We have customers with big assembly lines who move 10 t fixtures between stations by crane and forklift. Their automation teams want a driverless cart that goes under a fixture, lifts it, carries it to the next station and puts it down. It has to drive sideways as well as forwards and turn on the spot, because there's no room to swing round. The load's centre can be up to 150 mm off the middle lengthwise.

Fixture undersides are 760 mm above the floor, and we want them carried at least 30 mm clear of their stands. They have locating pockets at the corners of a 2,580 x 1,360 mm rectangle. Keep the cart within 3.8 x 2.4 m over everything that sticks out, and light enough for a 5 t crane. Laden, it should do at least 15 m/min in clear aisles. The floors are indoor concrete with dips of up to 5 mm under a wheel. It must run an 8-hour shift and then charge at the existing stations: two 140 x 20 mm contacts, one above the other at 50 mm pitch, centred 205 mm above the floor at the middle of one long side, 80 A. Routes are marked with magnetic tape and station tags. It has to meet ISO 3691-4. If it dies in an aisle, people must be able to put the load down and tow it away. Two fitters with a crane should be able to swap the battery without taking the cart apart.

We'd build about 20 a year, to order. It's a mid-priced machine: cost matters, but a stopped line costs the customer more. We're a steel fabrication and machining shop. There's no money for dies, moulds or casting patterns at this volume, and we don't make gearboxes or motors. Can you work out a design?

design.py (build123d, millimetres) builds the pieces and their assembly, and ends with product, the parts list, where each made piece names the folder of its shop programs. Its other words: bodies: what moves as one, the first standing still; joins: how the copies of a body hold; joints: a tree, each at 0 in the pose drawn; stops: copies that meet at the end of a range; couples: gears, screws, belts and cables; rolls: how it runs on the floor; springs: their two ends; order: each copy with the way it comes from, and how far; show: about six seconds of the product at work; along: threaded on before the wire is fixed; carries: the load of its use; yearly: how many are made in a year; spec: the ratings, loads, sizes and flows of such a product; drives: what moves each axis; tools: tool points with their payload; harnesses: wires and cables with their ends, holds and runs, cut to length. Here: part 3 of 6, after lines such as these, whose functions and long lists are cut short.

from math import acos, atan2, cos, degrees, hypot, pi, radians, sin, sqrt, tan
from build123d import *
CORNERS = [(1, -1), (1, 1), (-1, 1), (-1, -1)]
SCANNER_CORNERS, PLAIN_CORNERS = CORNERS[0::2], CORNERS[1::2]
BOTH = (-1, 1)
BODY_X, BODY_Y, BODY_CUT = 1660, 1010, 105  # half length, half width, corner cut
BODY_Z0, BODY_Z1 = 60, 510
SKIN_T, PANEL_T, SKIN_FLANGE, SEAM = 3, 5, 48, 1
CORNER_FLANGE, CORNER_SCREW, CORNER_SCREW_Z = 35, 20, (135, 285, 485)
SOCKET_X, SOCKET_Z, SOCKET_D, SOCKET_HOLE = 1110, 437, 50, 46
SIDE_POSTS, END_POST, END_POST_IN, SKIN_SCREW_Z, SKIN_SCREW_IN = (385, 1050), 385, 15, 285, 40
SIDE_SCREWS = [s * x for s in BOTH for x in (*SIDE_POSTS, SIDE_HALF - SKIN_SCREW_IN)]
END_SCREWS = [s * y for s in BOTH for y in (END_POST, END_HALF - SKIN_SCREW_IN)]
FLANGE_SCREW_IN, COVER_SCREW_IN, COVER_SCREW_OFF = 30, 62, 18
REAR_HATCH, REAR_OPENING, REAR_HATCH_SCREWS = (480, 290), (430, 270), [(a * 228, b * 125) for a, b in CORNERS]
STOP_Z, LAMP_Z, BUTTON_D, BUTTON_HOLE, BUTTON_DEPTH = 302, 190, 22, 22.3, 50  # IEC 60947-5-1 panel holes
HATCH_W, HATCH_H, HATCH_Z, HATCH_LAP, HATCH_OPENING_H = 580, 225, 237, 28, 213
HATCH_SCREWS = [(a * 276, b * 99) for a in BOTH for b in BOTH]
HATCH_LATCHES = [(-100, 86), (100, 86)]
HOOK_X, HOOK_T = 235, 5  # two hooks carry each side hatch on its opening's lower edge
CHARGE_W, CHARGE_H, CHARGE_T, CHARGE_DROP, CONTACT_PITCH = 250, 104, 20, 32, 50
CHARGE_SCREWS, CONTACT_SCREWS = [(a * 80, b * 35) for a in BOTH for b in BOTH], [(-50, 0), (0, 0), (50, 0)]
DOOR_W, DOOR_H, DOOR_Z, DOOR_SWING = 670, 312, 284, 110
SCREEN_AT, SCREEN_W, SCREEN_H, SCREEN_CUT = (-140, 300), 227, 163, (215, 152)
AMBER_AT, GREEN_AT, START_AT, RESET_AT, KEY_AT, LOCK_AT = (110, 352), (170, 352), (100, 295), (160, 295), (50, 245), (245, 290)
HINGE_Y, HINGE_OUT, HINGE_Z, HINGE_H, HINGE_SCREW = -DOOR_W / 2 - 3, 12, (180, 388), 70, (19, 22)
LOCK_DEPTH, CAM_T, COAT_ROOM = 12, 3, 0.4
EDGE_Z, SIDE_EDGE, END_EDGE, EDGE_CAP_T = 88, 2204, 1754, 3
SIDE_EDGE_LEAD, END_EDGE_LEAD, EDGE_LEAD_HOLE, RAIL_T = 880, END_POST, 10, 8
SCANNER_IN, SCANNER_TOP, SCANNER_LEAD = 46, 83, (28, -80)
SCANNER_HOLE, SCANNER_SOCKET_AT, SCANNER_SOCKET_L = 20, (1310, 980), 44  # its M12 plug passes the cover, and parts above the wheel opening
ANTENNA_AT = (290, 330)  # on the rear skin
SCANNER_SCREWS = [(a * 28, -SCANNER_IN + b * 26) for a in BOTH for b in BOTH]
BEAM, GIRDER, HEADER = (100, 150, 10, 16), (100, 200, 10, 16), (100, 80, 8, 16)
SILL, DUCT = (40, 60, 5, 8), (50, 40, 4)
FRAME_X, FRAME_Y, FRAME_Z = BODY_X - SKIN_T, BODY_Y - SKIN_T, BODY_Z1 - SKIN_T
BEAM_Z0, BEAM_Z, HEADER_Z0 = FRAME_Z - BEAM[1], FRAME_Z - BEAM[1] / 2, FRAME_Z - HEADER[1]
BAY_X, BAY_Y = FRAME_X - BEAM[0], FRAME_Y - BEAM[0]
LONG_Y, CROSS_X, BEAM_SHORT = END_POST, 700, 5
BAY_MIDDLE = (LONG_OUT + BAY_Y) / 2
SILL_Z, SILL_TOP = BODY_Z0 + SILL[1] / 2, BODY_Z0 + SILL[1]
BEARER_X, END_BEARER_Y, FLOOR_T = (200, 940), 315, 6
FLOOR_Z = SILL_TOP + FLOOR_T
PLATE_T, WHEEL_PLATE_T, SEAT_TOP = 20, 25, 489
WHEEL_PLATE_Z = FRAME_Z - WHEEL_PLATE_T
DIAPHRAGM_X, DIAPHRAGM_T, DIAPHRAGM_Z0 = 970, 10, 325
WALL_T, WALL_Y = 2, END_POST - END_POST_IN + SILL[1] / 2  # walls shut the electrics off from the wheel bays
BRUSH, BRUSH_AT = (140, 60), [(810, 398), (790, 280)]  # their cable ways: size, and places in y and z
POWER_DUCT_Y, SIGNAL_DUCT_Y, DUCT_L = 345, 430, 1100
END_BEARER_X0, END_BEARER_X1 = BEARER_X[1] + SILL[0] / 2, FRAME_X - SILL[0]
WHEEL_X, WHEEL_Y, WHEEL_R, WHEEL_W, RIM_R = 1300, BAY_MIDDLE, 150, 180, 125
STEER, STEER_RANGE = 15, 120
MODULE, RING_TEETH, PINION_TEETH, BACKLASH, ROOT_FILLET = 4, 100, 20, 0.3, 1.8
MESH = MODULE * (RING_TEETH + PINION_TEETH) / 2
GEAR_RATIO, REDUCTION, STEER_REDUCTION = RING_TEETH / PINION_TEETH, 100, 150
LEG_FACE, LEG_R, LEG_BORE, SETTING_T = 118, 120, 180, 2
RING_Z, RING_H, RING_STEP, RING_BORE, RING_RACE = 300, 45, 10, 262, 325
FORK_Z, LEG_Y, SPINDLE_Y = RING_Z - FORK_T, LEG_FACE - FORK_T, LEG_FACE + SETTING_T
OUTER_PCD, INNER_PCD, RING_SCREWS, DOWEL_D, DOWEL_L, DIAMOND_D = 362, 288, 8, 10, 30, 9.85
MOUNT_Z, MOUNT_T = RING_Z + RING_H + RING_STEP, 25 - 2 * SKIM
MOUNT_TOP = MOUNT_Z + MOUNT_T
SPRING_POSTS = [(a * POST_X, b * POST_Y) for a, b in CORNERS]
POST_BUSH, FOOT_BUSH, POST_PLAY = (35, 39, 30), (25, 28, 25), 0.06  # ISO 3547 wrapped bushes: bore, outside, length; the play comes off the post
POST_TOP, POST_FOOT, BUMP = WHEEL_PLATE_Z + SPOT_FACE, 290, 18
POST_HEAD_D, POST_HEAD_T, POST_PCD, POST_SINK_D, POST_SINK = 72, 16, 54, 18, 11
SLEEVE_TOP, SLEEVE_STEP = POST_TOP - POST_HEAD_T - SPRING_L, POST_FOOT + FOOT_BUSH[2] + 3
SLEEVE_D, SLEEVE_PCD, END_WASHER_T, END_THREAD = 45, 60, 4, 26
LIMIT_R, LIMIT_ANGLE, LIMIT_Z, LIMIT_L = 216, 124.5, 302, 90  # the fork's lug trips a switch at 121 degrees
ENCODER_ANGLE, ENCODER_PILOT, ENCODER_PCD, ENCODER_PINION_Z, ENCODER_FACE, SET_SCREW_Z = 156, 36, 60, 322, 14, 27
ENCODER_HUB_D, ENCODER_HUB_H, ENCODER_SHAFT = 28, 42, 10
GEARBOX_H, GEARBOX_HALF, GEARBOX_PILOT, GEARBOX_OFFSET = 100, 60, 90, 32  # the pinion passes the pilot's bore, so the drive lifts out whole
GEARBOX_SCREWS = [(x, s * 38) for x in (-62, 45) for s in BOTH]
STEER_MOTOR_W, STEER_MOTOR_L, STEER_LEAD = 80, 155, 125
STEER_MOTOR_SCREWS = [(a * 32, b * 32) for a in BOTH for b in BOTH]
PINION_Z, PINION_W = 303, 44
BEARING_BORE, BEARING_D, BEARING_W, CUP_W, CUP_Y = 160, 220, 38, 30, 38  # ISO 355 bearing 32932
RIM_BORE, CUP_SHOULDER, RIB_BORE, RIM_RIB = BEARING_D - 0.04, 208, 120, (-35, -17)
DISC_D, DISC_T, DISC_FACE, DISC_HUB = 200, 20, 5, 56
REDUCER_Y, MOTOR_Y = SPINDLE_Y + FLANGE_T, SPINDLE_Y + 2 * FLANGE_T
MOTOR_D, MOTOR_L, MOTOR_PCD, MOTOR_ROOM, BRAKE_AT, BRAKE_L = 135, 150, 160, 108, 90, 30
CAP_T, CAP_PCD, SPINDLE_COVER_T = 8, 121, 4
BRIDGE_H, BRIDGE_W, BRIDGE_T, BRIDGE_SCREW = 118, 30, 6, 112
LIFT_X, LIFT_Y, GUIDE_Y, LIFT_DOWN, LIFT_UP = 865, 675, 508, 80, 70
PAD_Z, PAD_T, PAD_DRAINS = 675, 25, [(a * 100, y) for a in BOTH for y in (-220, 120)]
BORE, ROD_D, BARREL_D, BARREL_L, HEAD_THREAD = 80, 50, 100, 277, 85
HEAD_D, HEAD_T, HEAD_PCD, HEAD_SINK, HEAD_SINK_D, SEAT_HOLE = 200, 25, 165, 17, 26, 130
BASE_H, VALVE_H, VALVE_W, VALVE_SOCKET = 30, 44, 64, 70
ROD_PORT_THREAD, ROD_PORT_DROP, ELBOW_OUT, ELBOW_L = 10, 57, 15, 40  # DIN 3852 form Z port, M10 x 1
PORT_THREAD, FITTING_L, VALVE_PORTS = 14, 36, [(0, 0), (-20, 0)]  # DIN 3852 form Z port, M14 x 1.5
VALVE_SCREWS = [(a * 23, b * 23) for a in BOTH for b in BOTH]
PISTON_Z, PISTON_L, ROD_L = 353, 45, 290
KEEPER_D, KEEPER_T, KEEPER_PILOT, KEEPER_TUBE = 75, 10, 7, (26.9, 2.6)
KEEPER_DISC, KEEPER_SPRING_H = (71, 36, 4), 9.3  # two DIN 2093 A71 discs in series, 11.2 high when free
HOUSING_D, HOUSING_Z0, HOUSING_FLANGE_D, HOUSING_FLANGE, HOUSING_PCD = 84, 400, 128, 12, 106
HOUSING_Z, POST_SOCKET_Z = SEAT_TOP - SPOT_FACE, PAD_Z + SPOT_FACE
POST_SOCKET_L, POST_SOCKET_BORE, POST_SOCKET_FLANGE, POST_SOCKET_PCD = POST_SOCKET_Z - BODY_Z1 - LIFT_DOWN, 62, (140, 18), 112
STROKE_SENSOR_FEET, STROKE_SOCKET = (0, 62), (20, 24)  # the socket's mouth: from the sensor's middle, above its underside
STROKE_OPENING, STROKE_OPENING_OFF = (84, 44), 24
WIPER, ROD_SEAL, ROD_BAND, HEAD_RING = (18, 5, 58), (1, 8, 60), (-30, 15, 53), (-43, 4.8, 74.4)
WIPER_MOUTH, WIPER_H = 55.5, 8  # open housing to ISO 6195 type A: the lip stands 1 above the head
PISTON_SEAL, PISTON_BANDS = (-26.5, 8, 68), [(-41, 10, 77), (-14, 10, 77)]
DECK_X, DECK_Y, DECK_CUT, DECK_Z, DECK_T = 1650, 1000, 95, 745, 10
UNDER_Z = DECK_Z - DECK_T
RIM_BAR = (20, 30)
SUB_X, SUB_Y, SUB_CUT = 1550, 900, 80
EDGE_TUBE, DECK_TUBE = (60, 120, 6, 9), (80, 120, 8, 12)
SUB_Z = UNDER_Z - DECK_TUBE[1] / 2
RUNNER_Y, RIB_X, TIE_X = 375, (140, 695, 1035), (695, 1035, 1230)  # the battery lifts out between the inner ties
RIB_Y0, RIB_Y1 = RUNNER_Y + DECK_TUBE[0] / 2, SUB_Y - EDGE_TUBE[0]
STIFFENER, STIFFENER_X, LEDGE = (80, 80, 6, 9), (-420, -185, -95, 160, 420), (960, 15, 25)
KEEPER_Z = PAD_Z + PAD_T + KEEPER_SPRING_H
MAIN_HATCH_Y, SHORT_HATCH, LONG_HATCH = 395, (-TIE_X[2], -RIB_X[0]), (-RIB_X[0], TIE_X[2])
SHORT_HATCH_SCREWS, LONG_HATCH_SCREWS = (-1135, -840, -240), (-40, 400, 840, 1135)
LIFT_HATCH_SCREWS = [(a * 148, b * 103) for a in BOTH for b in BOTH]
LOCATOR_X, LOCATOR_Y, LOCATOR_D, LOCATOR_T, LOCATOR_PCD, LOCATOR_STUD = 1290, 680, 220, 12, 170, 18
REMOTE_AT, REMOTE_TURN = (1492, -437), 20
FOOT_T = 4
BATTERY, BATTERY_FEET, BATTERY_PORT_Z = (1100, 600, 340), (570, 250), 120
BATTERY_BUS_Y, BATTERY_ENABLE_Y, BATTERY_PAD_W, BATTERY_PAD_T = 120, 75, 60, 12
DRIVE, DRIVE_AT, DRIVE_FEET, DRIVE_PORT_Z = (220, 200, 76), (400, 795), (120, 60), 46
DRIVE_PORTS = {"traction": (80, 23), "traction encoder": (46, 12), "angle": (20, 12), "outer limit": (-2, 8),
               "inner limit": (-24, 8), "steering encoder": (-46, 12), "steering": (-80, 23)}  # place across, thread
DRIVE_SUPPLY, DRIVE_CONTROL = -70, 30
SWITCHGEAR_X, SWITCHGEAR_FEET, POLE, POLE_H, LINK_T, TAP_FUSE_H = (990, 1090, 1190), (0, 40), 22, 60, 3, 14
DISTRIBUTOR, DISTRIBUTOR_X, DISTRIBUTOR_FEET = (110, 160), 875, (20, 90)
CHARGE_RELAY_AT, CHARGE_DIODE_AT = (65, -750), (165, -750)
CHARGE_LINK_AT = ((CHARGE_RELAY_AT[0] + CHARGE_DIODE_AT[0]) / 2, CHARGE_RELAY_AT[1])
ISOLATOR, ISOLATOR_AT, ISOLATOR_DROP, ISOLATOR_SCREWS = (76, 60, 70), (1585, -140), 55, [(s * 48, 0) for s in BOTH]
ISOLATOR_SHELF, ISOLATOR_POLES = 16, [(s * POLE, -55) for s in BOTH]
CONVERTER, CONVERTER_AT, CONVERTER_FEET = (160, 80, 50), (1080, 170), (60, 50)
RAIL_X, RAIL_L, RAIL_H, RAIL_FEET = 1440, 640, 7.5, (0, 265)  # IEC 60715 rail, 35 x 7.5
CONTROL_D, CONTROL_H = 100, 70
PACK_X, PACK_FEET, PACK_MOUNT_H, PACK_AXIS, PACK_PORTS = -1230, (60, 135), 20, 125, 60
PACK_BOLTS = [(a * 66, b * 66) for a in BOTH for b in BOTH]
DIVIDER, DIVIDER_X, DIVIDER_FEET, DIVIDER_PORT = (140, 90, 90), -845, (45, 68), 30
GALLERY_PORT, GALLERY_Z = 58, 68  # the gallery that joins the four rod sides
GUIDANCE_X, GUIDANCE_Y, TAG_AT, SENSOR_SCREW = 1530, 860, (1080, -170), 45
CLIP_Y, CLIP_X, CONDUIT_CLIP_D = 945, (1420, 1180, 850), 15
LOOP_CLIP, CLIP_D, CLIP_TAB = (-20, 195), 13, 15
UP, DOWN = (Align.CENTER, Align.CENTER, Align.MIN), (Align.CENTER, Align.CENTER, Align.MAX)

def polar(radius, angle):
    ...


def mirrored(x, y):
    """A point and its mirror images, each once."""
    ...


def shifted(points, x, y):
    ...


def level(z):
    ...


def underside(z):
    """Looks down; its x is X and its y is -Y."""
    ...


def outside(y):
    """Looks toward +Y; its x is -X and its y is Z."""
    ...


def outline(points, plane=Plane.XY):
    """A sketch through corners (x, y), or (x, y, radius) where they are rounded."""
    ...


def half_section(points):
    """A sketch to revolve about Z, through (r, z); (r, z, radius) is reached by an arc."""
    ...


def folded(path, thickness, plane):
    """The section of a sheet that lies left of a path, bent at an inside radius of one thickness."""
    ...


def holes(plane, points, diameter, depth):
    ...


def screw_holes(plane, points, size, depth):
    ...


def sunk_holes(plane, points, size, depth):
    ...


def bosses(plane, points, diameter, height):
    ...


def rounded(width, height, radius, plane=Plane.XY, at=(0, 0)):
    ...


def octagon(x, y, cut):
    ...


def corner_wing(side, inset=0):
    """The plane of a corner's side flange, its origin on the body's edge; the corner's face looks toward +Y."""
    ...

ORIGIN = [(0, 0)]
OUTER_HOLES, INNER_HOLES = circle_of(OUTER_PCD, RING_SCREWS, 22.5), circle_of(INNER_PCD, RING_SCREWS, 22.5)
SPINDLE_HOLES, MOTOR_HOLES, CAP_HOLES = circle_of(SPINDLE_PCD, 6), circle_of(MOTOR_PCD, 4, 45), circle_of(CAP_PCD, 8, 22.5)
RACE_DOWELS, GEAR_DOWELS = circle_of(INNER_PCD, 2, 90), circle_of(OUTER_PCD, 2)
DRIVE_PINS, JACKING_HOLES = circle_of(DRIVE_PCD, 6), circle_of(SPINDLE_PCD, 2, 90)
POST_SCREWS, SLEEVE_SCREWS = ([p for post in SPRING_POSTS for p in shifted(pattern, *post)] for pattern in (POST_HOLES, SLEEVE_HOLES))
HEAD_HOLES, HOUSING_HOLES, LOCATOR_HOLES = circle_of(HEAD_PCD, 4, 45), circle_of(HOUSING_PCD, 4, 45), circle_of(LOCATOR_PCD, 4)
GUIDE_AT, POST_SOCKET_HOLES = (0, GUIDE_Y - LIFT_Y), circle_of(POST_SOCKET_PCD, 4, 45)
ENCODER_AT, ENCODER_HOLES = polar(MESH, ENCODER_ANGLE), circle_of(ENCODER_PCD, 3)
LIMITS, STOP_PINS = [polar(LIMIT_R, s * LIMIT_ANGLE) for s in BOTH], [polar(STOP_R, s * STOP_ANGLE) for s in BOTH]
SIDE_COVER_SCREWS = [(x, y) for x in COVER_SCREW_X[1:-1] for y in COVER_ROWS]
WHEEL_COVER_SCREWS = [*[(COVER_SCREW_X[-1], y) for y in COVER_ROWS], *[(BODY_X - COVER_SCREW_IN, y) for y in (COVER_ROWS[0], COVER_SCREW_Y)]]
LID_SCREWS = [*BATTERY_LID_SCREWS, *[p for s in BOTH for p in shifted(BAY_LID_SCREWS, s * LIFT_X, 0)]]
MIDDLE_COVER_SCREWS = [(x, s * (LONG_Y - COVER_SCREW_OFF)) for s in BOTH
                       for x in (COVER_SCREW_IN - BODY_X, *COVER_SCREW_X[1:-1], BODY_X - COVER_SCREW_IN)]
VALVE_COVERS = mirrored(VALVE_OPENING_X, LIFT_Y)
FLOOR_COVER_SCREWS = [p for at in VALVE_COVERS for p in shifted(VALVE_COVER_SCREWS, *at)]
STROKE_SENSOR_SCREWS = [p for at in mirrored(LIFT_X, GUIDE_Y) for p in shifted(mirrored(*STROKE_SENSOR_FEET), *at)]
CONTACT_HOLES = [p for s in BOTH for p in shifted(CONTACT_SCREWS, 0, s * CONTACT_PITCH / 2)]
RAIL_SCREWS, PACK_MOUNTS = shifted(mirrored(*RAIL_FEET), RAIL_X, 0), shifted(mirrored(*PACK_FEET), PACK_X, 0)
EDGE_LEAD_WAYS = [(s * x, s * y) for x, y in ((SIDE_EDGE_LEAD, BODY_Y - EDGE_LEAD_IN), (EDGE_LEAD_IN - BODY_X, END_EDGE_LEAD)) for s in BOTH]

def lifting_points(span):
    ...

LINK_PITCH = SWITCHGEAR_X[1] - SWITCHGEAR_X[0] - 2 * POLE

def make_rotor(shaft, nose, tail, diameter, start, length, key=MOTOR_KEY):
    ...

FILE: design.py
def make_steering_motor():
    half = STEER_MOTOR_W / 2
    with BuildPart() as motor:
        extrude(rounded(STEER_MOTOR_W, STEER_MOTOR_W, 5), 10)
        extrude(outline(octagon(half, half, 25)), STEER_MOTOR_L)
        Cylinder(34.98, 3, align=DOWN)
        with Locations((0, -half, STEER_LEAD)):
            Box(26, 12, 40)
        screw_holes(level(10), STEER_MOTOR_SCREWS, 6, 10)
        holes(level(105.05), ORIGIN, 44, 80.1)
        holes(level(125), ORIGIN, 19.1, 130)
    return motor.part


def make_steering_encoder():
    with BuildPart() as encoder:
        Cylinder(35, FOOT_T, align=UP)
        Cylinder(24, 50, align=UP)
        Cylinder(ENCODER_PILOT / 2 - 0.02, 8, align=DOWN)
        bosses(Plane.ZY, [(32, 0)], 12, 36)
        screw_holes(level(FOOT_T), ENCODER_HOLES, 5, FOOT_T)
        holes(level(20), ORIGIN, 10.1, 30)
        holes(level(24.05), ORIGIN, 32, 4.1)
    return encoder.part


def make_encoder_shaft():  # the pinion stops on its shoulder, and the set screw stands on a sunk flat
    pinion = ENCODER_PINION_Z - MOUNT_TOP
    with BuildPart() as shaft:
        add(make_rotor(ENCODER_SHAFT, 45, 20, 30, 20, 4, key=None))
        bosses(level(pinion + ENCODER_HUB_H), ORIGIN, ENCODER_SHAFT + 2, 6)
        with Locations((ENCODER_SHAFT / 2, 0, pinion + SET_SCREW_Z)):
            Box(2, ENCODER_SHAFT, 8, mode=Mode.SUBTRACT)
    return shaft.part


# ---- Bought parts of the lift
def make_holding_valve():
    with BuildPart() as valve:
        Box(VALVE_W, VALVE_W, VALVE_H, align=DOWN)
        bosses(Plane.ZY, [(-VALVE_H / 2, 0)], 36, VALVE_SOCKET - 12)
        bosses(Plane.ZY, [(-VALVE_H / 2, 0)], 12, VALVE_SOCKET)
        screw_holes(level(0), VALVE_SCREWS, 6, VALVE_H)
        holes(level(0), VALVE_PORTS, 8, VALVE_H / 2 + 5)
        holes(Plane.YZ, [(0, -VALVE_H / 2)], 7, -VALVE_PORTS[1][0])
        holes(level(0), VALVE_PORTS, 16.4, 1.6)
    return valve.part


def make_keeper_washer():  # two of them, greased, keep the rod's spherical seat shut with 16.6 kN; on its stops the deck is pulled down with 12.3 at most
    rim, bore, thick, top = KEEPER_DISC[0] / 2, KEEPER_DISC[1] / 2, KEEPER_DISC[2], KEEPER_SPRING_H / 2
    with BuildPart() as washer:
        revolve(half_section([(bore, top - thick), (rim - 1, 0), (rim, 0), (rim, thick), (bore + 1, top), (bore, top)]), Axis.Z)
    return washer.part


def make_rod_wiper():
    rod, root, neck, shoulder = ROD_D / 2, WIPER[2] / 2, WIPER_MOUTH / 2, WIPER[1]
    with BuildPart() as wiper:
        revolve(half_section([(rod + 0.8, 0), (root, 0), (root, shoulder - 0.2), (neck, shoulder - 0.2), (neck, HEAD_T - WIPER[0]), (rod + 0.5, WIPER_H),
                              (rod - 0.5, WIPER_H), (rod + 0.8, shoulder)]), Axis.Z)
    return wiper.part


def make_hose_elbow():
    """Its stud points along -Z and its hose leaves along -X."""
    with BuildPart() as elbow:
        Cylinder(ROD_PORT_THREAD / 2, 16)
        with Locations(level(ELBOW_OUT)):
            Box(14, 14, 16)
        bosses(Plane.ZY, [(ELBOW_OUT, 0)], 13, ELBOW_L)
        holes(level(ELBOW_OUT + 2), ORIGIN, 4.5, ELBOW_OUT + 10)
        holes(Plane.ZY.offset(ELBOW_L), [(ELBOW_OUT, 0)], 4, ELBOW_L)
    return elbow.part


def make_hose_fitting():
    with BuildPart() as fitting:
        with BuildSketch():
            RegularPolygon(9.5, 6, major_radius=False)
        extrude(amount=8)
        Cylinder(PORT_THREAD / 2, 12, align=DOWN)
        Cylinder(9, FITTING_L, align=UP)
        Hole(3.5)
    return fitting.part


def foot_plate(feet, size=6, length=0, width=0):
    extrude(rounded(max(2 * feet[0] + 3 * size, length), max(2 * feet[1] + 3 * size, width), 4), FOOT_T)
    screw_holes(level(FOOT_T), mirrored(*feet), size, FOOT_T)


def make_pump_manifold():
    with BuildPart() as manifold:
        foot_plate(PACK_FEET, length=146, width=296)
        Box(70, 160, PACK_AXIS + 80, align=UP)
        bosses(level(PACK_AXIS + 80), [(0, -40)], 40, 45)
        bosses(level(PACK_AXIS + 80), [(0, -40)], 12, 55)
        bosses(level(PACK_AXIS + 80), [(0, 40)], 24, 35)
        bosses(outside(80), [(0, PACK_AXIS), (0, PACK_AXIS - PACK_PORTS)], 24, 18)
        screw_holes(Plane.YZ.offset(35), shifted(PACK_BOLTS, 0, PACK_AXIS), 6, 70)
    return manifold.part


def make_pump_motor():
    with BuildPart() as motor:
        bosses(Plane.YZ, ORIGIN, 150, 215)
        fillet(motor.edges().sort_by(Axis.X)[-1], 15)
        bosses(level(60), [(110, 0)], 55, 70)
        extrude(rounded(152, 152, 10, Plane.YZ), 10)
        screw_holes(Plane.YZ.offset(10), PACK_BOLTS, 6, 10)
    return motor.part


def make_oil_tank():
    with BuildPart() as tank:
        extrude(rounded(200, 200, 30, Plane.YZ), -220)
        extrude(rounded(192, 192, 26, Plane.YZ.offset(-16)), -200, mode=Mode.SUBTRACT)
        holes(Plane.YZ, PACK_BOLTS, 6, 12)
        bosses(level(98), [(-160, 0)], 45, 28)
        holes(level(126), [(-160, 0)], 4, 32)
    return tank.part


def make_flow_divider():
    length, width, height = DIVIDER
    with BuildPart() as divider:
        foot_plate(DIVIDER_FEET)
        extrude(rounded(width, height, 12, Plane.YZ, (0, height / 2)), length / 2, both=True)
        bosses(outside(-width / 2 - 15), [(s * DIVIDER_PORT, height / 2) for s in BOTH], 22, width + 30)
        bosses(level(height), ORIGIN, 24, 15)
        bosses(outside(-width / 2 - 15), [(s * GALLERY_PORT, GALLERY_Z) for s in BOTH], 16, width + 30)
        bosses(level(height), [(-GALLERY_PORT, 0)], 20, 15)
    return divider.part


# ---- Bought electrics inside
def make_battery():
    length, width, height = BATTERY
    with BuildPart() as battery:
        foot_plate(BATTERY_FEET, 10)
        extrude(rounded(length, width, 10), height)
        extrude(rounded(length + 6, width + 6, 13, level(height - 20)), 20)
        with Locations((length / 2, -60, BATTERY_PORT_Z)):
            Box(24, 62, 33)
        with Locations((0, -width / 2, BATTERY_PORT_Z)):
            Box(62, 6, 33)
        bosses(Plane.YZ.offset(length / 2), [(y, BATTERY_PORT_Z) for y in (BATTERY_BUS_Y, BATTERY_ENABLE_Y)], 12, 12)
        bosses(Plane.XZ.offset(width / 2), [(100, BATTERY_PORT_Z)], 12, 3)
        with Locations(level(height + 12)), Locations(*mirrored(length / 2 - 100, width / 2 - 60)):
            Torus(17, 5, rotation=(90, 0, 0))  # lifting eyes
    return battery.part


def make_servo_drive():
    length, width, height = DRIVE
    with BuildPart() as drive:
        foot_plate(DRIVE_FEET, width=width)
        Box(length, width, height, align=UP)
        with Locations(level(height)), GridLocations(0, 22, 1, 9):
            Box(length, 4, 16, align=UP)
        for y, thread in DRIVE_PORTS.values():
            bosses(Plane.YZ.offset(length / 2), [(y, DRIVE_PORT_Z)], thread, 12)
        bosses(outside(-width / 2 - 10), [(-DRIVE_CONTROL, DRIVE_PORT_Z)], 12, width + 20)
        with Locations((DRIVE_SUPPLY, 0, DRIVE_PORT_Z)):
            Box(42, width + 20, 22)
    return drive.part


def make_switchgear():
    """A contactor, diode module or fuse holder with two M8 poles on top."""
    with BuildPart() as unit:
        foot_plate(SWITCHGEAR_FEET, length=40)
        extrude(rounded(76, 60, 20), POLE_H - 6)
        bosses(level(0), mirrored(POLE, 0), 18, POLE_H)
        Box(6, 50, POLE_H + 12, align=UP)
        holes(level(POLE_H), mirrored(POLE, 0), 8, 18)
    return unit.part


def make_isolator():
    """Its handle stands before the panel, and its two M8 poles behind it."""
    width, height, depth = ISOLATOR
    with BuildPart() as unit:
        extrude(rounded(width, height, 3), -depth)
        with Locations(*[(s * (width / 4 + 3), ISOLATOR_SHELF, -depth) for s in BOTH]):
            Box(width / 2, height, 35, align=(Align.CENTER, Align.MIN, Align.MIN), mode=Mode.SUBTRACT)
        extrude(rounded(width + 34, height + 14, 5), FOOT_T)
        Cylinder(26, 12, align=UP)
        extrude(rounded(12, height, 4), 32)
        screw_holes(level(FOOT_T), ISOLATOR_SCREWS, 5, FOOT_T)
        holes(outside(ISOLATOR_SHELF), ISOLATOR_POLES, 8, 18)
    return unit.part


def make_tap_fuse():
    with BuildPart() as fuse:
        extrude(rounded(22, 22, 3), TAP_FUSE_H)
        screw_holes(level(TAP_FUSE_H), ORIGIN, 8, TAP_FUSE_H)
    return fuse.part


DISTRIBUTOR_POLE = SWITCHGEAR_X[0] - POLE - LINK_PITCH - DISTRIBUTOR_X


def make_distributor():
    with BuildPart() as unit:
        foot_plate(DISTRIBUTOR_FEET)
        extrude(rounded(*DISTRIBUTOR, 4), POLE_H - 6)
        bosses(level(0), mirrored(DISTRIBUTOR_POLE, 0), 18, POLE_H)
        with Locations(level(POLE_H - 6)), GridLocations(32, 100, 3, 2):
            Box(16, 42, 10, align=UP)
        holes(level(POLE_H), mirrored(DISTRIBUTOR_POLE, 0), 8, 18)
    return unit.part


def make_converter():
    length, width, height = CONVERTER
    with BuildPart() as unit:
        foot_plate(CONVERTER_FEET)
        Box(length, width, height, align=UP)
        with Locations(level(height)), GridLocations(0, 15, 1, 6):
            Box(length, 3, 10, align=UP)
    return unit.part


def make_din_rail():
    half = [(13.5, 0), (13.5, RAIL_H - 1), (17.5, RAIL_H - 1), (17.5, RAIL_H), (12.5, RAIL_H), (12.5, 1)]
    with BuildPart() as rail:
        extrude(outline(half + [(-x, z) for x, z in half[::-1]], Plane.XZ), RAIL_L / 2, both=True)
        screw_holes(level(1), mirrored(*RAIL_FEET), 6, 1)
    return rail.part


def make_rail_unit(width):
    """A controller that hooks over the rail's lips, with two rows of sockets on top."""
    with BuildPart() as unit:
        with Locations((0, 0, -4)):
            Box(CONTROL_D, width, CONTROL_H - 2, align=UP)
        with Locations(level(CONTROL_H)), Locations(*mirrored(35, 0)):
            Box(18, width - 8, 6, align=DOWN)
        Box(35, width, 1, align=DOWN, mode=Mode.SUBTRACT)
        Box(34, width, 4, align=DOWN, mode=Mode.SUBTRACT)
    return unit.part


def make_stroke_sensor():
    with BuildPart() as sensor:
        foot_plate(STROKE_SENSOR_FEET, length=56)
        extrude(rounded(STROKE_OPENING[0] + 16, STROKE_OPENING[1] + 16, 4, at=(-STROKE_OPENING_OFF, 0)), FOOT_T)
        Box(24, 34, 40, align=UP)
        bosses(Plane.ZY, [(STROKE_SOCKET[1], 0)], 8, STROKE_SOCKET[0])
        holes(level(40), [(0, 10)], 10, 1)
    return sensor.part


def make_under_sensor(length, width):
    with BuildPart() as sensor:
        extrude(rounded(length, width, 5), -60)
        Cylinder(6, FLOOR_T + 8, align=UP)
        holes(level(0), mirrored(SENSOR_SCREW, 0), 6, 16)
    return sensor.part


# ---- Bought units outside. Those in a panel have its face at z = 0.
def make_scanner():
    with BuildPart() as scanner:
        extrude(rounded(76, 84, 10, at=(0, -3)), -34)
        holes(level(0), shifted(SCANNER_SCREWS, 0, SCANNER_IN), 5, 10)
    return scanner.part


def make_scanner_window():
    with BuildPart() as window:
        revolve(outline([(0, 0), (36, 0), (31, -44, 8), (0, -44)], Plane.XZ), Axis.Z)
    return window.part


def make_panel_unit(head):
    """A 22 mm button or lamp; head is its outline above the panel."""
    with BuildPart() as unit:
        revolve(outline([(0, -BUTTON_DEPTH), (10, -BUTTON_DEPTH), (10, -16), (BUTTON_D / 2, -16), (BUTTON_D / 2, 0), *head, (0, head[-1][1])], Plane.XZ), Axis.Z)
    return unit.part


def make_antenna():
    with BuildPart() as antenna:
        revolve(outline([(0, -16), (BUTTON_D / 2, -16), (BUTTON_D / 2, 0), (40, 0), (40, 15, 8), (0, 15)], Plane.XZ), Axis.Z)
    return antenna.part


def make_selector():
    with BuildPart() as selector:
        add(make_panel_unit([(14.5, 0), (14.5, 10, 2)]))
        extrude(rounded(7, 26, 2), 26)
    return selector.part


def make_screen():
    with BuildPart() as screen:
        extrude(rounded(SCREEN_W, SCREEN_H, 4), 9)
        extrude(rounded(SCREEN_CUT[0] - 1, SCREEN_CUT[1] - 1, 3), -34)
    return screen.part


def make_screen_face():
    with BuildPart() as face:
        extrude(rounded(SCREEN_W - 4, SCREEN_H - 4, 3), 2)
        extrude(rounded(170, 112, 2, level(1)), 1, mode=Mode.SUBTRACT)
    return face.part


def make_fixed_leaf():
    """The hinge's axis is Y, and Z is outward; the horn on each knuckle stops the door."""
    horn = [(0, 0), polar(11, DOOR_SWING), (-11, 4), (-11, 0)]
    with BuildPart() as leaf:
        Box(27, HINGE_H, HINGE_OUT, align=(Align.MAX, Align.CENTER, Align.MAX))
        Cylinder(6, HINGE_H, rotation=(90, 0, 0))
        extrude(outline(horn, Plane.XZ), HINGE_H / 2, both=True)
        Cylinder(12, HINGE_H / 2 + 0.2, rotation=(90, 0, 0), mode=Mode.SUBTRACT)
        Cylinder(3, HINGE_H, rotation=(90, 0, 0))
        sunk_holes(level(0), [(-HINGE_SCREW[0], s * HINGE_SCREW[1]) for s in BOTH], 5, HINGE_OUT)
    return leaf.part


def make_door_leaf():
    with BuildPart() as leaf:
        with Locations((6.5, 0, 0)):
            Box(20.5, HINGE_H, HINGE_OUT - PANEL_T, align=(Align.MIN, Align.CENTER, Align.MAX))
        Box(7, HINGE_H / 2, HINGE_OUT - PANEL_T, align=(Align.MIN, Align.CENTER, Align.MAX))
        Cylinder(6, HINGE_H / 2, rotation=(90, 0, 0))
        Cylinder(3.05, HINGE_H, rotation=(90, 0, 0), mode=Mode.SUBTRACT)
        sunk_holes(level(0), [(HINGE_SCREW[0], s * HINGE_SCREW[1]) for s in BOTH], 5, HINGE_OUT)
    return leaf.part


def make_lock_housing():
    with BuildPart() as housing:
        revolve(half_section([(6.05, -LOCK_DEPTH), (BUTTON_D / 2, -LOCK_DEPTH), (BUTTON_D / 2, 0), (16, 0), (14, 6), (9.05, 6), (9.05, 2), (6.05, 2)]), Axis.Z)
    return housing.part


def make_lock_barrel():
    with BuildPart() as barrel:
        revolve(half_section([(0, -LOCK_DEPTH - 0.1), (6, -LOCK_DEPTH - 0.1), (6, 2), (9, 2), (9, 7), (0, 7)]), Axis.Z)
        Box(8, 8, LOCK_DEPTH + CAM_T, align=DOWN)
        with Locations(level(7)):
            Box(2, 12, 4, align=DOWN, mode=Mode.SUBTRACT)
        holes(underside(-LOCK_DEPTH - CAM_T), ORIGIN, 6, 12)
    return barrel.part


def make_lock_cam():
    """Cranked, so that its tip lies behind the skin."""
    root, tip = -LOCK_DEPTH - 0.1 - CAM_T, -PANEL_T - SKIN_T - COAT_ROOM - CAM_T
    with BuildPart() as cam:
        extrude(folded([(-10, root), (14, root), (21, tip), (32, tip)], CAM_T, Plane.XZ), 9, both=True)
        Box(8, 8, 60, mode=Mode.SUBTRACT)
    return cam.part


def make_charging_plate():
    with BuildPart() as plate:
        Box(CHARGE_W, CHARGE_H, 4, align=UP)
        with BuildSketch(level(4)):
            Rectangle(CHARGE_W, CHARGE_H)
        with BuildSketch(level(CHARGE_T)):
            Rectangle(CHARGE_W - 80, CHARGE_H - 20)
        loft()
        extrude(rounded(50, 80, 6), -25)
        with Locations(level(CHARGE_T)), Locations(*mirrored(0, CONTACT_PITCH / 2)):
            Box(140, 20, 5, align=DOWN, mode=Mode.SUBTRACT)
        holes(level(CHARGE_T), mirrored(55, 0), 11, 4)
        holes(level(CHARGE_T - 5), CONTACT_HOLES, 4, 12)
        holes(underside(0), CHARGE_SCREWS, 6, 17)
    return plate.part


def make_charging_contact():
    with BuildPart() as contact:
        Box(140, 20, 6, align=UP)
        sunk_holes(level(6), CONTACT_SCREWS, 4, 6)
    return contact.part


REMOTE_W, REMOTE_L, REMOTE_BAND, REMOTE_TOP, REMOTE_GUARD = 146, 250, 68, 104, 166


def make_remote_case():
    with BuildPart() as case:
        loft([rounded(REMOTE_W - 24, REMOTE_L - 30, 18), rounded(REMOTE_W, REMOTE_L, 24, level(REMOTE_BAND))])
        fillet(case.edges().group_by(Axis.Z)[0], 6)
    return case.part


def make_remote_top():
    with BuildPart() as top:
        extrude(rounded(REMOTE_W + 2, REMOTE_L + 2, 25), REMOTE_TOP - REMOTE_BAND)
        fillet(top.edges().group_by(Axis.Z)[-1], 3)
    return top.part


def make_remote_panel():
    with BuildPart() as panel:
        extrude(outline(octagon(REMOTE_W / 2 - 10, REMOTE_L / 2 - 10, 24)), 1)
        bosses(level(1), [(-45, -50), (-45, 0), (-45, 50), (40, 20), (40, 65)], 9, 18)
    return panel.part


def make_remote_guard():
    rise = REMOTE_GUARD - REMOTE_TOP
    with BuildPart() as guard:
        extrude(rounded(REMOTE_W + 22, REMOTE_L + 22, 28, level(rise)), -16)
        extrude(rounded(REMOTE_W - 8, REMOTE_L - 8, 14, level(rise)), -16, mode=Mode.SUBTRACT)
        fillet(guard.edges().group_by(Axis.Z)[-1], 5)
        for a, b in CORNERS:
            loft([rounded(12, 16, 4, at=(a * (REMOTE_W / 2 - 12), b * (REMOTE_L / 2 - 17))),
                  rounded(12, 30, 4, level(rise - 16), (a * (REMOTE_W / 2 + 3), b * (REMOTE_L / 2 - 22)))])
    return guard.part


def make_remote_joystick():
    with BuildPart() as stick:
        revolve(outline([(0, 0), (28, 0), (28, 6), (20, 12), (19, 20), (12, 26), (6, 40), (6, 58), (10, 62), (10, 84, 6), (0, 84)], Plane.XZ), Axis.Z)
    return stick.part


def make_remote_stop():
    with BuildPart() as button:
        revolve(outline([(0, 0), (10, 0), (10, 14), (17, 14), (17, 28, 5), (0, 28)], Plane.XZ), Axis.Z)
    return button.part


def make_screen_clamp():
    with BuildPart() as clamp:
        Box(12, 10, 26, align=DOWN)
    return clamp.part


def make_switch_strip(length):
    with BuildPart() as strip:
        with Locations((0, RAIL_T + 3, 0)):
            Box(length - 10, 6, 20)
    return strip.part


# ---- Where the copies stand. Lists run corner by corner, or side by side.
HERE, FLIP, ACROSS = Location(), Rot(180, 0, 0), Rot(0, 0, 90)


def at(c, x, y, z=0):
    return Pos(c[0] * x, c[1] * y, z)


def module(c, x=0, y=0, z=0):
    return at(c, WHEEL_X + x, WHEEL_Y + y, z)


def handed(c):
    """Turns a flat piece over so that it mirrors into that corner."""
    return Rot(180 * (c[1] < 0), 180 * (c[0] < 0), 0)


def endward(c):
    return Rot(0, 0, 180 * (c[0] < 0))


def sideward(c):
    return Rot(0, 0, 180 * (c[1] < 0))


def plate_at(c, x, y, z, thickness):
    return at(c, x, y, z + thickness / 2) * handed(c) * Pos(0, 0, -thickness / 2)


def across_bay(c, x):
    """For a plate drawn in the cart's y and z, with its middle at x."""
    return at(c, x, 0) * sideward(c) * Plane.YZ.location


def fork(c, z=0):
    return module(c, z=z) * Rot(0, 0, STEER)


def axle(c, out=0, side=1):
    """On the wheel's axis; z points toward the motor (side 1) or away from it, y up."""
    return fork(c, WHEEL_R) * Rot(0, 0, 180 * (c[1] * side > 0)) * Rot(90, 0, 0) * Pos(0, 0, out)

def in_mesh(c, angle, z):
    """A pinion at that angle round the slewing gear, turned so that a gap faces a tooth."""
    x, y = polar(MESH, angle)
    way = degrees(atan2(c[1] * y, c[0] * x))
    return module(c, x, y, z) * Rot(0, 0, way + (180 / PINION_TEETH - GEAR_RATIO * (STEER - way)) % (360 / PINION_TEETH))


def steering_axis(c):
    origin = module(c, -MESH - GEARBOX_OFFSET, -GEARBOX_HALF, MOUNT_TOP + GEARBOX_H / 2).position
    return Plane(origin, x_dir=(c[1], 0, 0), z_dir=(0, -c[1], 0)).location


def corner(c):
    return at(c, BODY_X - BODY_CUT / 2, BODY_Y - BODY_CUT / 2) * Rot(0, 0, degrees(atan2(c[1], c[0])) - 90)


def each(place):
    return [place(c) for c in CORNERS]


def on(frames, points=ORIGIN, z=0, plane=Plane.XY, turn=HERE):
    return [frame * plane.location * Pos(x, y, z) * turn for frame in frames for x, y in points]


def standing(points, z, turn=HERE):
    return on([HERE], points, z, turn=turn)


def in_groove(frames, *seats):
    return [frame * Pos(0, 0, z + width / 2) for frame in frames for z, width, _ in seats]


def diagonals(x, y, cut, width, z):
    return each(lambda c: at(c, x - cut / 2, y - cut / 2, z) * Rot(corner(c).orientation) * Pos(0, -width / 2))


SIDEWAYS, ENDWAYS = [Rot(0, 0, 180), HERE], [Rot(0, 0, -90), Rot(0, 0, 90)]
SIDES, ENDS = on(SIDEWAYS, [(0, BODY_Y)]), on(ENDWAYS, [(0, BODY_X)])
FACE = outside(0)
HATCHES = on(SIDES, [(0, HATCH_Z)], plane=FACE)
DOOR = on(ENDS[:1], z=PANEL_T, plane=FACE)
REAR = on(ENDS[1:], [(0, DOOR_Z)], plane=FACE)
CHARGER = on(HATCHES[:1], [(0, -CHARGE_DROP)], PANEL_T)
HINGES = on(DOOR, [(HINGE_Y, z) for z in HINGE_Z], HINGE_OUT - PANEL_T)
LOCKS = on(DOOR, [LOCK_AT]) + on(HATCHES, HATCH_LATCHES, PANEL_T, turn=ACROSS)
SIDE_EDGES, END_EDGES = on(SIDES, z=EDGE_Z), on(ENDS, z=EDGE_Z)
BRACKETS = on([corner(c) for c in SCANNER_CORNERS], z=BODY_Z1)
MODULES, AXLES = each(module), [axle(c, side=side) for c in CORNERS for side in (1, -1)]
HEADS = each(lambda c: at(c, LIFT_X, LIFT_Y, SEAT_TOP) * endward(c))
VALVES, PISTONS = on(HEADS, z=-BARREL_L - BASE_H), on(HEADS, z=PISTON_Z - SEAT_TOP)
GUIDES = each(lambda c: at(c, LIFT_X, GUIDE_Y))
CROSS_WALLS = each(lambda c: across_bay(c, DIAPHRAGM_X - WALL_T / 2))
ISOLATOR_PANEL = standing([ISOLATOR_AT], HEADER_Z0 - ISOLATOR_DROP, Plane.YZ.location)
DOMES, PINS = ([at(c, LOCATOR_X, LOCATOR_Y, UNDER_Z) for c in corners] for corners in (PLAIN_CORNERS, SCANNER_CORNERS))
REMOTE = standing([REMOTE_AT], DECK_Z, Rot(0, 0, REMOTE_TURN))
ENCODERS = each(lambda c: module(c, *ENCODER_AT, MOUNT_TOP) * endward(c))
PINIONS = each(lambda c: in_mesh(c, 180, PINION_Z))
ENCODER_PINIONS = each(lambda c: in_mesh(c, ENCODER_ANGLE, ENCODER_PINION_Z))
LINKS = [*[(x - POLE - LINK_PITCH / 2, 0) for x in SWITCHGEAR_X], CHARGE_LINK_AT]
LOOP_CLIPS = [p for c in CORNERS for p in (fork(c, RING_Z + BRIDGE_H) * Rot(0, 0, -90), module(c, *LOOP_CLIP, WHEEL_PLATE_Z) * sideward(c) * FLIP)]
BEAM_CLIPS = [p for c in CORNERS for p in (*[at(c, x, CLIP_Y, BEAM_Z0) * sideward(c) * Rot(0, 180, 0) for x in CLIP_X],
                                           at(c, CROSS_X + CLIP_TAB, BAY_MIDDLE, BEAM_Z0) * endward(c) * Rot(0, 0, -90) * FLIP)]
SOCKET_CLIPS = [at(c, *SCANNER_SOCKET_AT, BEAM_Z0) * sideward(c) * FLIP for c in SCANNER_CORNERS]
CONVERTER_POLE = SWITCHGEAR_X[1] + POLE  # carries the tap fuse and the converter's ring terminal
CABLE_POLES = [(SWITCHGEAR_X[2] + POLE, 0), (DISTRIBUTOR_X - DISTRIBUTOR_POLE, 0), *shifted([CHARGE_RELAY_AT], -POLE, 0), *shifted([CHARGE_DIODE_AT], POLE, 0)]


def posts(z, points=SPRING_POSTS, turn=HERE):
    return [module(c, x, y, z) * turn for c in CORNERS for x, y in points]


PLACES = {
    "Floor": standing(ORIGIN, SILL_TOP),
    "Battery pad": standing(mirrored(*BATTERY_FEET), SILL_TOP - BATTERY_PAD_T),
    "Floor bearer": on(ENDWAYS, [(0, x) for x in BEARER_X], SILL_Z),
    "End bearer": standing(mirrored((END_BEARER_X0 + END_BEARER_X1) / 2, END_BEARER_Y), SILL_Z),
    "Side sill": on(SIDEWAYS, [(0, FRAME_Y - SILL[0] / 2)], SILL_Z),
    "End sill": on(ENDWAYS, [(0, FRAME_X - SILL[0] / 2)], SILL_Z),
    "Cable duct": on(SIDEWAYS, [(0, POWER_DUCT_Y), (0, SIGNAL_DUCT_Y)], FLOOR_Z),
    "Side post": on(SIDEWAYS, [(s * x, FRAME_Y - SILL[0] / 2) for s in BOTH for x in SIDE_POSTS], (SILL_TOP + BEAM_Z0) / 2, turn=Rot(0, 90, 0)),
    "End post": on(ENDWAYS, [(s * (END_POST - END_POST_IN), FRAME_X - SILL[0] / 2) for s in BOTH], (SILL_TOP + HEADER_Z0) / 2, turn=Rot(0, 90, 0)),
    "Side beam": on(SIDEWAYS, [(0, BAY_Y + BEAM[0] / 2)], BEAM_Z),
    "End beam": on(ENDWAYS, [(0, BAY_X + HEADER[0] / 2)], FRAME_Z - HEADER[1] / 2),
    "Long beam": on(SIDEWAYS, [(0, LONG_Y)], FRAME_Z - GIRDER[1] / 2),
    "Cross beam": on(ENDWAYS, [(0, CROSS_X)], FRAME_Z - GIRDER[1] / 2),
    "Outrigger": standing(mirrored(CROSS_X, BAY_MIDDLE), BEAM_Z, ACROSS),
    "Corner post": each(corner),
    "Lifting socket": on(SIDES, [(s * SOCKET_X, SOCKET_Z) for s in BOTH], -SKIN_T, FACE),
    "Cylinder seat": each(lambda c: at(c, LIFT_X, LIFT_Y, SEAT_TOP - PLATE_T) * sideward(c)),
    "Diaphragm": each(lambda c: across_bay(c, DIAPHRAGM_X + DIAPHRAGM_T / 2)),
    "Cross wall": CROSS_WALLS,
    "Long wall": each(lambda c: at(c, 0, WALL_Y - WALL_T / 2) * endward(c) * Plane.XZ.location),
    "Isolator bracket": ISOLATOR_PANEL,
    "Brush grommet": on(CROSS_WALLS, BRUSH_AT),
    "Floor grommet": standing(EDGE_LEAD_WAYS, SILL_TOP),
    "Wheel plate": each(lambda c: module(c, z=WHEEL_PLATE_Z) * endward(c)),

    "Spring post": posts(POST_TOP),
    "Post screw": posts(FRAME_Z - POST_SINK, POST_SCREWS),
    "Disc spring stack": posts(SLEEVE_TOP),
    "Rebound washer": posts(POST_FOOT - END_WASHER_T),
    "Rebound screw": posts(POST_FOOT - END_WASHER_T, turn=FLIP),
    "Mounting plate": each(lambda c: plate_at(c, WHEEL_X, WHEEL_Y, MOUNT_Z, MOUNT_T)),
    "Post sleeve": posts(MOUNT_TOP),
    "Sleeve screw": posts(MOUNT_Z, SLEEVE_SCREWS, FLIP),
    "Post bush": posts(SLEEVE_TOP - POST_BUSH[2]),
    "Foot bush": posts(POST_FOOT),
    "Steering stop pin": posts(MOUNT_Z, STOP_PINS),
    "Limit switch": posts(LIMIT_Z, LIMITS),
    "Switch nut": posts(MOUNT_TOP, LIMITS),
    "Steering gearbox": each(lambda c: module(c, -MESH, 0, MOUNT_TOP + GEARBOX_H / 2) * handed(c)),
    "Gearbox input": each(steering_axis),
    "Gearbox output": PINIONS,
    "Gearbox screw": posts(MOUNT_TOP + GEARBOX_H - 15, shifted(GEARBOX_SCREWS, -MESH, 0)),
    "Steering motor": each(steering_axis),
    "Steering rotor": each(steering_axis),
    "Steering motor screw": on(each(steering_axis), STEER_MOTOR_SCREWS, 10),
    "Steering pinion": PINIONS,
    "Pinion washer": on(PINIONS, z=-END_WASHER_T),
    "Pinion screw": on(PINIONS, z=-END_WASHER_T, turn=FLIP),
    "Steering encoder": ENCODERS,
    "Encoder shaft": on(ENCODER_PINIONS, z=MOUNT_TOP - ENCODER_PINION_Z),
    "Encoder screw": on(ENCODERS, ENCODER_HOLES, FOOT_T),
    "Encoder pinion": ENCODER_PINIONS,
    "Set screw": on(ENCODER_PINIONS, [(0, SET_SCREW_Z)], ENCODER_HUB_D / 2, Plane.YZ),
    "Slewing race": each(lambda c: module(c, z=MOUNT_Z)),
    "Race screw": on(MODULES, INNER_HOLES, MOUNT_TOP),
    "Race dowel": on(MODULES, RACE_DOWELS[:1], MOUNT_Z - DOWEL_L / 2),
    "Race diamond pin": on(MODULES, RACE_DOWELS[1:], MOUNT_Z - DOWEL_L / 2),
    "Slewing gear": each(lambda c: fork(c, RING_Z)),
    "Gear screw": on(each(fork), OUTER_HOLES, FORK_Z, turn=FLIP),
    "Gear dowel": on(each(fork), GEAR_DOWELS[:1], RING_Z - DOWEL_L / 2),
    "Gear diamond pin": on(each(fork), GEAR_DOWELS[1:], RING_Z + DOWEL_L / 2, turn=ACROSS * FLIP),
    "Fork plate": each(lambda c: fork(c, FORK_Z) * endward(c)),
    "Fork leg": on(AXLES, z=LEG_Y),
    "Cable bridge": each(lambda c: fork(c, RING_Z)),
    "Bridge screw": on(each(fork), mirrored(BRIDGE_SCREW, 0), RING_Z + BRIDGE_T),
    "Loop clip": LOOP_CLIPS,
    "Loop clip screw": on(LOOP_CLIPS[::2], [(0, CLIP_TAB)], 2),
    "Frame clip screw": on(LOOP_CLIPS[1::2], [(0, CLIP_TAB)], -WHEEL_PLATE_T, turn=FLIP),
    "Frame clip nut": on(LOOP_CLIPS[1::2], [(0, CLIP_TAB)], 2),
    "Spindle": AXLES,
    "Spindle cover": on(AXLES[1::2], z=REDUCER_Y),
    "Spindle screw": on(AXLES[1::2], SPINDLE_HOLES, REDUCER_Y + SPINDLE_COVER_T),
    "Bearing cone": on(AXLES, z=CUP_Y),
    "Bearing cup": on(AXLES, z=CUP_Y),
    "Hub seal": on(AXLES, z=CUP_Y + BEARING_W + 1),
    "Wheel rim": each(axle),
    "Drive pin": on(each(axle), DRIVE_PINS, RIM_RIB[0]),
    "Drive disc": on(each(axle), z=DISC_FACE),
    "Drive bush": on(each(axle), DRIVE_PINS, DISC_FACE - DISC_T),
    "Hub washer": on(each(axle), z=DISC_FACE - DISC_HUB - END_WASHER_T),
    "Hub screw": on(each(axle), z=DISC_FACE - DISC_HUB - END_WASHER_T, turn=FLIP),
    "Setting ring": on(AXLES, z=LEG_FACE),
    "Tyre": each(axle),
    "Traction reducer": each(axle),
    "Reducer carrier": each(axle),
    "Reducer sun": each(axle),
    "Reducer screw": on(each(axle), SPINDLE_HOLES, MOTOR_Y),
    "Traction motor": on(each(axle), z=MOTOR_Y),
    "Traction rotor": on(each(axle), z=MOTOR_Y),
    "Traction brake": on(each(axle), z=MOTOR_Y + BRAKE_AT),
    "Traction encoder": on(each(axle), z=MOTOR_Y + BRAKE_AT + BRAKE_L),
    "Traction motor screw": on(each(axle), MOTOR_HOLES, MOTOR_Y + 10),
    "Motor cap": on(each(axle), z=MOTOR_Y + MOTOR_L),
    "Motor cap screw": on(each(axle), CAP_HOLES, MOTOR_Y + MOTOR_L + CAP_T),

    "Cylinder head": HEADS,
    "Cylinder barrel": HEADS,
    "Cylinder base": on(HEADS, z=-BARREL_L),
    "Cylinder screw": on(HEADS, HEAD_HOLES, HEAD_T - HEAD_SINK),
    "Rod wiper": on(HEADS, z=WIPER[0]),
    "Rod seal": in_groove(HEADS, ROD_SEAL),
    "Rod wear ring": in_groove(HEADS, ROD_BAND),
    "Head O-ring": in_groove(HEADS, HEAD_RING),
    "Hose elbow": on(HEADS, [(-ROD_PORT_DROP, 0)], BARREL_D / 2, Plane.ZY),
    "Hose fitting": on(VALVES, [(BASE_H / 2, 0)], BARREL_D / 2, Plane.ZY),
    "Holding valve": VALVES,
    "Valve O-ring": on(VALVES, VALVE_PORTS, -0.8),
    "Valve screw": on(VALVES, VALVE_SCREWS, -VALVE_H, turn=FLIP),
    "Valve cover": standing(VALVE_COVERS, SILL_TOP - SKIN_T),
    "Valve cover screw": standing(FLOOR_COVER_SCREWS, SILL_TOP - SKIN_T, FLIP),
    "Piston": PISTONS,
    "Piston seal": in_groove(PISTONS, PISTON_SEAL),
    "Piston wear ring": in_groove(PISTONS, *PISTON_BANDS),
    "Piston rod": PISTONS,
    "Rod head": on(PISTONS, z=ROD_L),
    "Rod seat": on(PISTONS, z=ROD_L),
    "Keeper sleeve": on(PISTONS, z=ROD_L),
    "Keeper washer": standing(mirrored(LIFT_X, LIFT_Y), PAD_Z + PAD_T) + standing(mirrored(LIFT_X, LIFT_Y), KEEPER_Z, FLIP),
    "Keeper plate": standing(mirrored(LIFT_X, LIFT_Y), KEEPER_Z),
    "Keeper screw": standing(mirrored(LIFT_X, LIFT_Y), KEEPER_Z + KEEPER_T),
    "Guide housing": on(GUIDES, z=HOUSING_Z),
    "Guide bush": on(GUIDES, z=HOUSING_Z0 + 8),
    "Housing screw": on(GUIDES, HOUSING_HOLES, HOUSING_Z + HOUSING_FLANGE),
    "Guide post": on(GUIDES, z=POST_SOCKET_Z),
    "Post socket": on(GUIDES, z=POST_SOCKET_Z),
    "Socket screw": on(GUIDES, POST_SOCKET_HOLES, POST_SOCKET_Z - POST_SOCKET_FLANGE[1], turn=FLIP),
    "Stroke sensor": each(lambda c: at(c, LIFT_X, GUIDE_Y, SILL_TOP - FOOT_T) * endward(c)),
    "Stroke sensor screw": standing(STROKE_SENSOR_SCREWS, SILL_TOP - FOOT_T, FLIP),
    "Pack mount": standing(PACK_MOUNTS, FLOOR_Z),
    "Pump manifold": standing([(PACK_X, 0)], FLOOR_Z + PACK_MOUNT_H),
    "Pump motor": standing([(PACK_X + 35, 0)], FLOOR_Z + PACK_MOUNT_H + PACK_AXIS),
    "Oil tank": standing([(PACK_X - 35, 0)], FLOOR_Z + PACK_MOUNT_H + PACK_AXIS),
    "Pack bolt": on(standing([(PACK_X, 0)], FLOOR_Z + PACK_MOUNT_H + PACK_AXIS), PACK_BOLTS, 45, Plane.YZ),
    "Pack screw": standing(PACK_MOUNTS, FLOOR_Z + PACK_MOUNT_H + FOOT_T),
    "Flow divider": standing([(DIVIDER_X, 0)], FLOOR_Z),

    "Deck plate": standing(ORIGIN, UNDER_Z),
    "Side rim bar": on(SIDEWAYS, [(0, DECK_Y - RIM_BAR[0] / 2)], UNDER_Z - RIM_BAR[1] / 2),
    "End rim bar": on(ENDWAYS, [(0, DECK_X - RIM_BAR[0] / 2)], UNDER_Z - RIM_BAR[1] / 2),
    "Corner rim bar": diagonals(DECK_X, DECK_Y, DECK_CUT, RIM_BAR[0], UNDER_Z - RIM_BAR[1] / 2),
    "Deck side tube": on(SIDEWAYS, [(0, SUB_Y - EDGE_TUBE[0] / 2)], SUB_Z),
    "Deck end tube": on(ENDWAYS, [(0, SUB_X - EDGE_TUBE[0] / 2)], SUB_Z),
    "Deck corner tube": diagonals(SUB_X, SUB_Y, SUB_CUT, EDGE_TUBE[0], SUB_Z),
    "Deck runner": standing(mirrored(0, RUNNER_Y), SUB_Z),
    "Deck tie": on(ENDWAYS, [(0, x) for x in TIE_X], SUB_Z),
    "Deck rib": standing(mirrored(RIB_X[0], (RIB_Y0 + RIB_Y1) / 2), SUB_Z, ACROSS),
    "Hatch rib": [at(c, x, (RIB_Y0 + RIB_Y1) / 2, SUB_Z) * handed((c[0] * way, c[1])) * ACROSS for c in CORNERS for x, way in zip(RIB_X[1:], BOTH)],
    "Lift pad": each(lambda c: at(c, LIFT_X, LIFT_Y, PAD_Z) * sideward(c)),
    "Locator seat": each(lambda c: plate_at(c, LOCATOR_X, LOCATOR_Y, UNDER_Z - PLATE_T, PLATE_T)),
    "Long hatch": standing([(sum(LONG_HATCH) / 2, 0)], UNDER_Z),
    "Short hatch": standing([(sum(SHORT_HATCH) / 2, 0)], UNDER_Z),
    "Hatch stiffener": standing([(x, 0) for x in STIFFENER_X], UNDER_Z - STIFFENER[1] / 2, ACROSS),
    "Hatch ledge": standing(mirrored(0, RUNNER_Y - (DECK_TUBE[0] + LEDGE[1]) / 2), UNDER_Z - STIFFENER[1] - LEDGE[2] / 2),
    "Hatch plug": standing([p for span in (SHORT_HATCH, LONG_HATCH) for p in shifted(lifting_points(span), sum(span) / 2, 0)], DECK_Z),
    "Lift hatch": standing(mirrored(LIFT_X, LIFT_Y), UNDER_Z),
    "Deck screw": standing([(x, s * RUNNER_Y) for x in SHORT_HATCH_SCREWS + LONG_HATCH_SCREWS for s in BOTH], DECK_Z)
    + on(standing(mirrored(LIFT_X, LIFT_Y), DECK_Z), LIFT_HATCH_SCREWS),
    "Dome disc": DOMES,
    "Pin disc": PINS,
    "Disc screw": on(DOMES + PINS, LOCATOR_HOLES, LOCATOR_T),
    "Locating dome": on(DOMES, z=LOCATOR_T),
    "Deck pin": on(PINS, z=LOCATOR_T),
    "Remote case": REMOTE,
    "Remote top": on(REMOTE, z=REMOTE_BAND),
    "Remote panel": on(REMOTE, z=REMOTE_TOP),
    "Remote guard": on(REMOTE, z=REMOTE_TOP),
    "Remote joystick": on(REMOTE, [(-8, -75)], REMOTE_TOP + 1),
    "Remote stop button": on(REMOTE, [(42, -80)], REMOTE_TOP + 1),

    "Side skin": SIDES,
    "Door skin": ENDS[:1],
    "Rear skin": ENDS[1:],
    "Antenna": on(ENDS[1:], [ANTENNA_AT], plane=FACE),
    "Antenna nut": on(ENDS[1:], [ANTENNA_AT], -SKIN_T, FACE, FLIP),
    "Skin screw": on(SIDES, [(x, SKIN_SCREW_Z) for x in SIDE_SCREWS], plane=FACE) + on(ENDS, [(y, SKIN_SCREW_Z) for y in END_SCREWS], plane=FACE),
    "Flange screw": on(SIDES, [(x, -FLANGE_SCREW_IN) for x in SIDE_SCREWS], BODY_Z1) + on(ENDS, [(y, -FLANGE_SCREW_IN) for y in END_SCREWS], BODY_Z1),
    "Corner cover": each(corner),
    "Corner screw": [p for c in CORNERS for s in BOTH for p in on([corner(c)], [(CORNER_SCREW, -s * z) for z in CORNER_SCREW_Z], plane=corner_wing(s))],
    "Side cover": on(SIDEWAYS, z=FRAME_Z),
    "Wheel cover": on(SIDEWAYS, z=FRAME_Z),
    "Scanner cover": on(SIDEWAYS, z=FRAME_Z),
    "Middle cover": standing(ORIGIN, FRAME_Z),
    "Cover screw": on(SIDEWAYS, SIDE_COVER_SCREWS, BODY_Z1) + standing(MIDDLE_COVER_SCREWS + [p for hole in WHEEL_COVER_SCREWS for p in mirrored(*hole)], BODY_Z1),
    "Battery lid": standing(ORIGIN, BODY_Z1),
    "Bay lid": standing(mirrored(LIFT_X, 0), BODY_Z1),
    "Lid screw": standing(LID_SCREWS, BODY_Z1 + SKIN_T),
    "Lid nut": standing(LID_SCREWS, FRAME_Z, FLIP),
    "Rear hatch": REAR,
    "Rear hatch screw": on(REAR, REAR_HATCH_SCREWS, SKIN_T),
    "Rear hatch nut": on(REAR, REAR_HATCH_SCREWS, -SKIN_T, turn=FLIP),
    "Charging hatch": HATCHES[:1],
    "Service hatch": HATCHES[1:],
    "Hatch hook": on(SIDES, mirrored(HOOK_X, 0), HATCH_Z - HATCH_OPENING_H / 2, turn=Rot(0, 0, 180) * Plane.YZ.location),
    "Hatch screw": on(HATCHES, HATCH_SCREWS, PANEL_T),
    "Hatch nut": on(HATCHES, HATCH_SCREWS, -SKIN_T, turn=FLIP),
    "Charging plate": CHARGER,
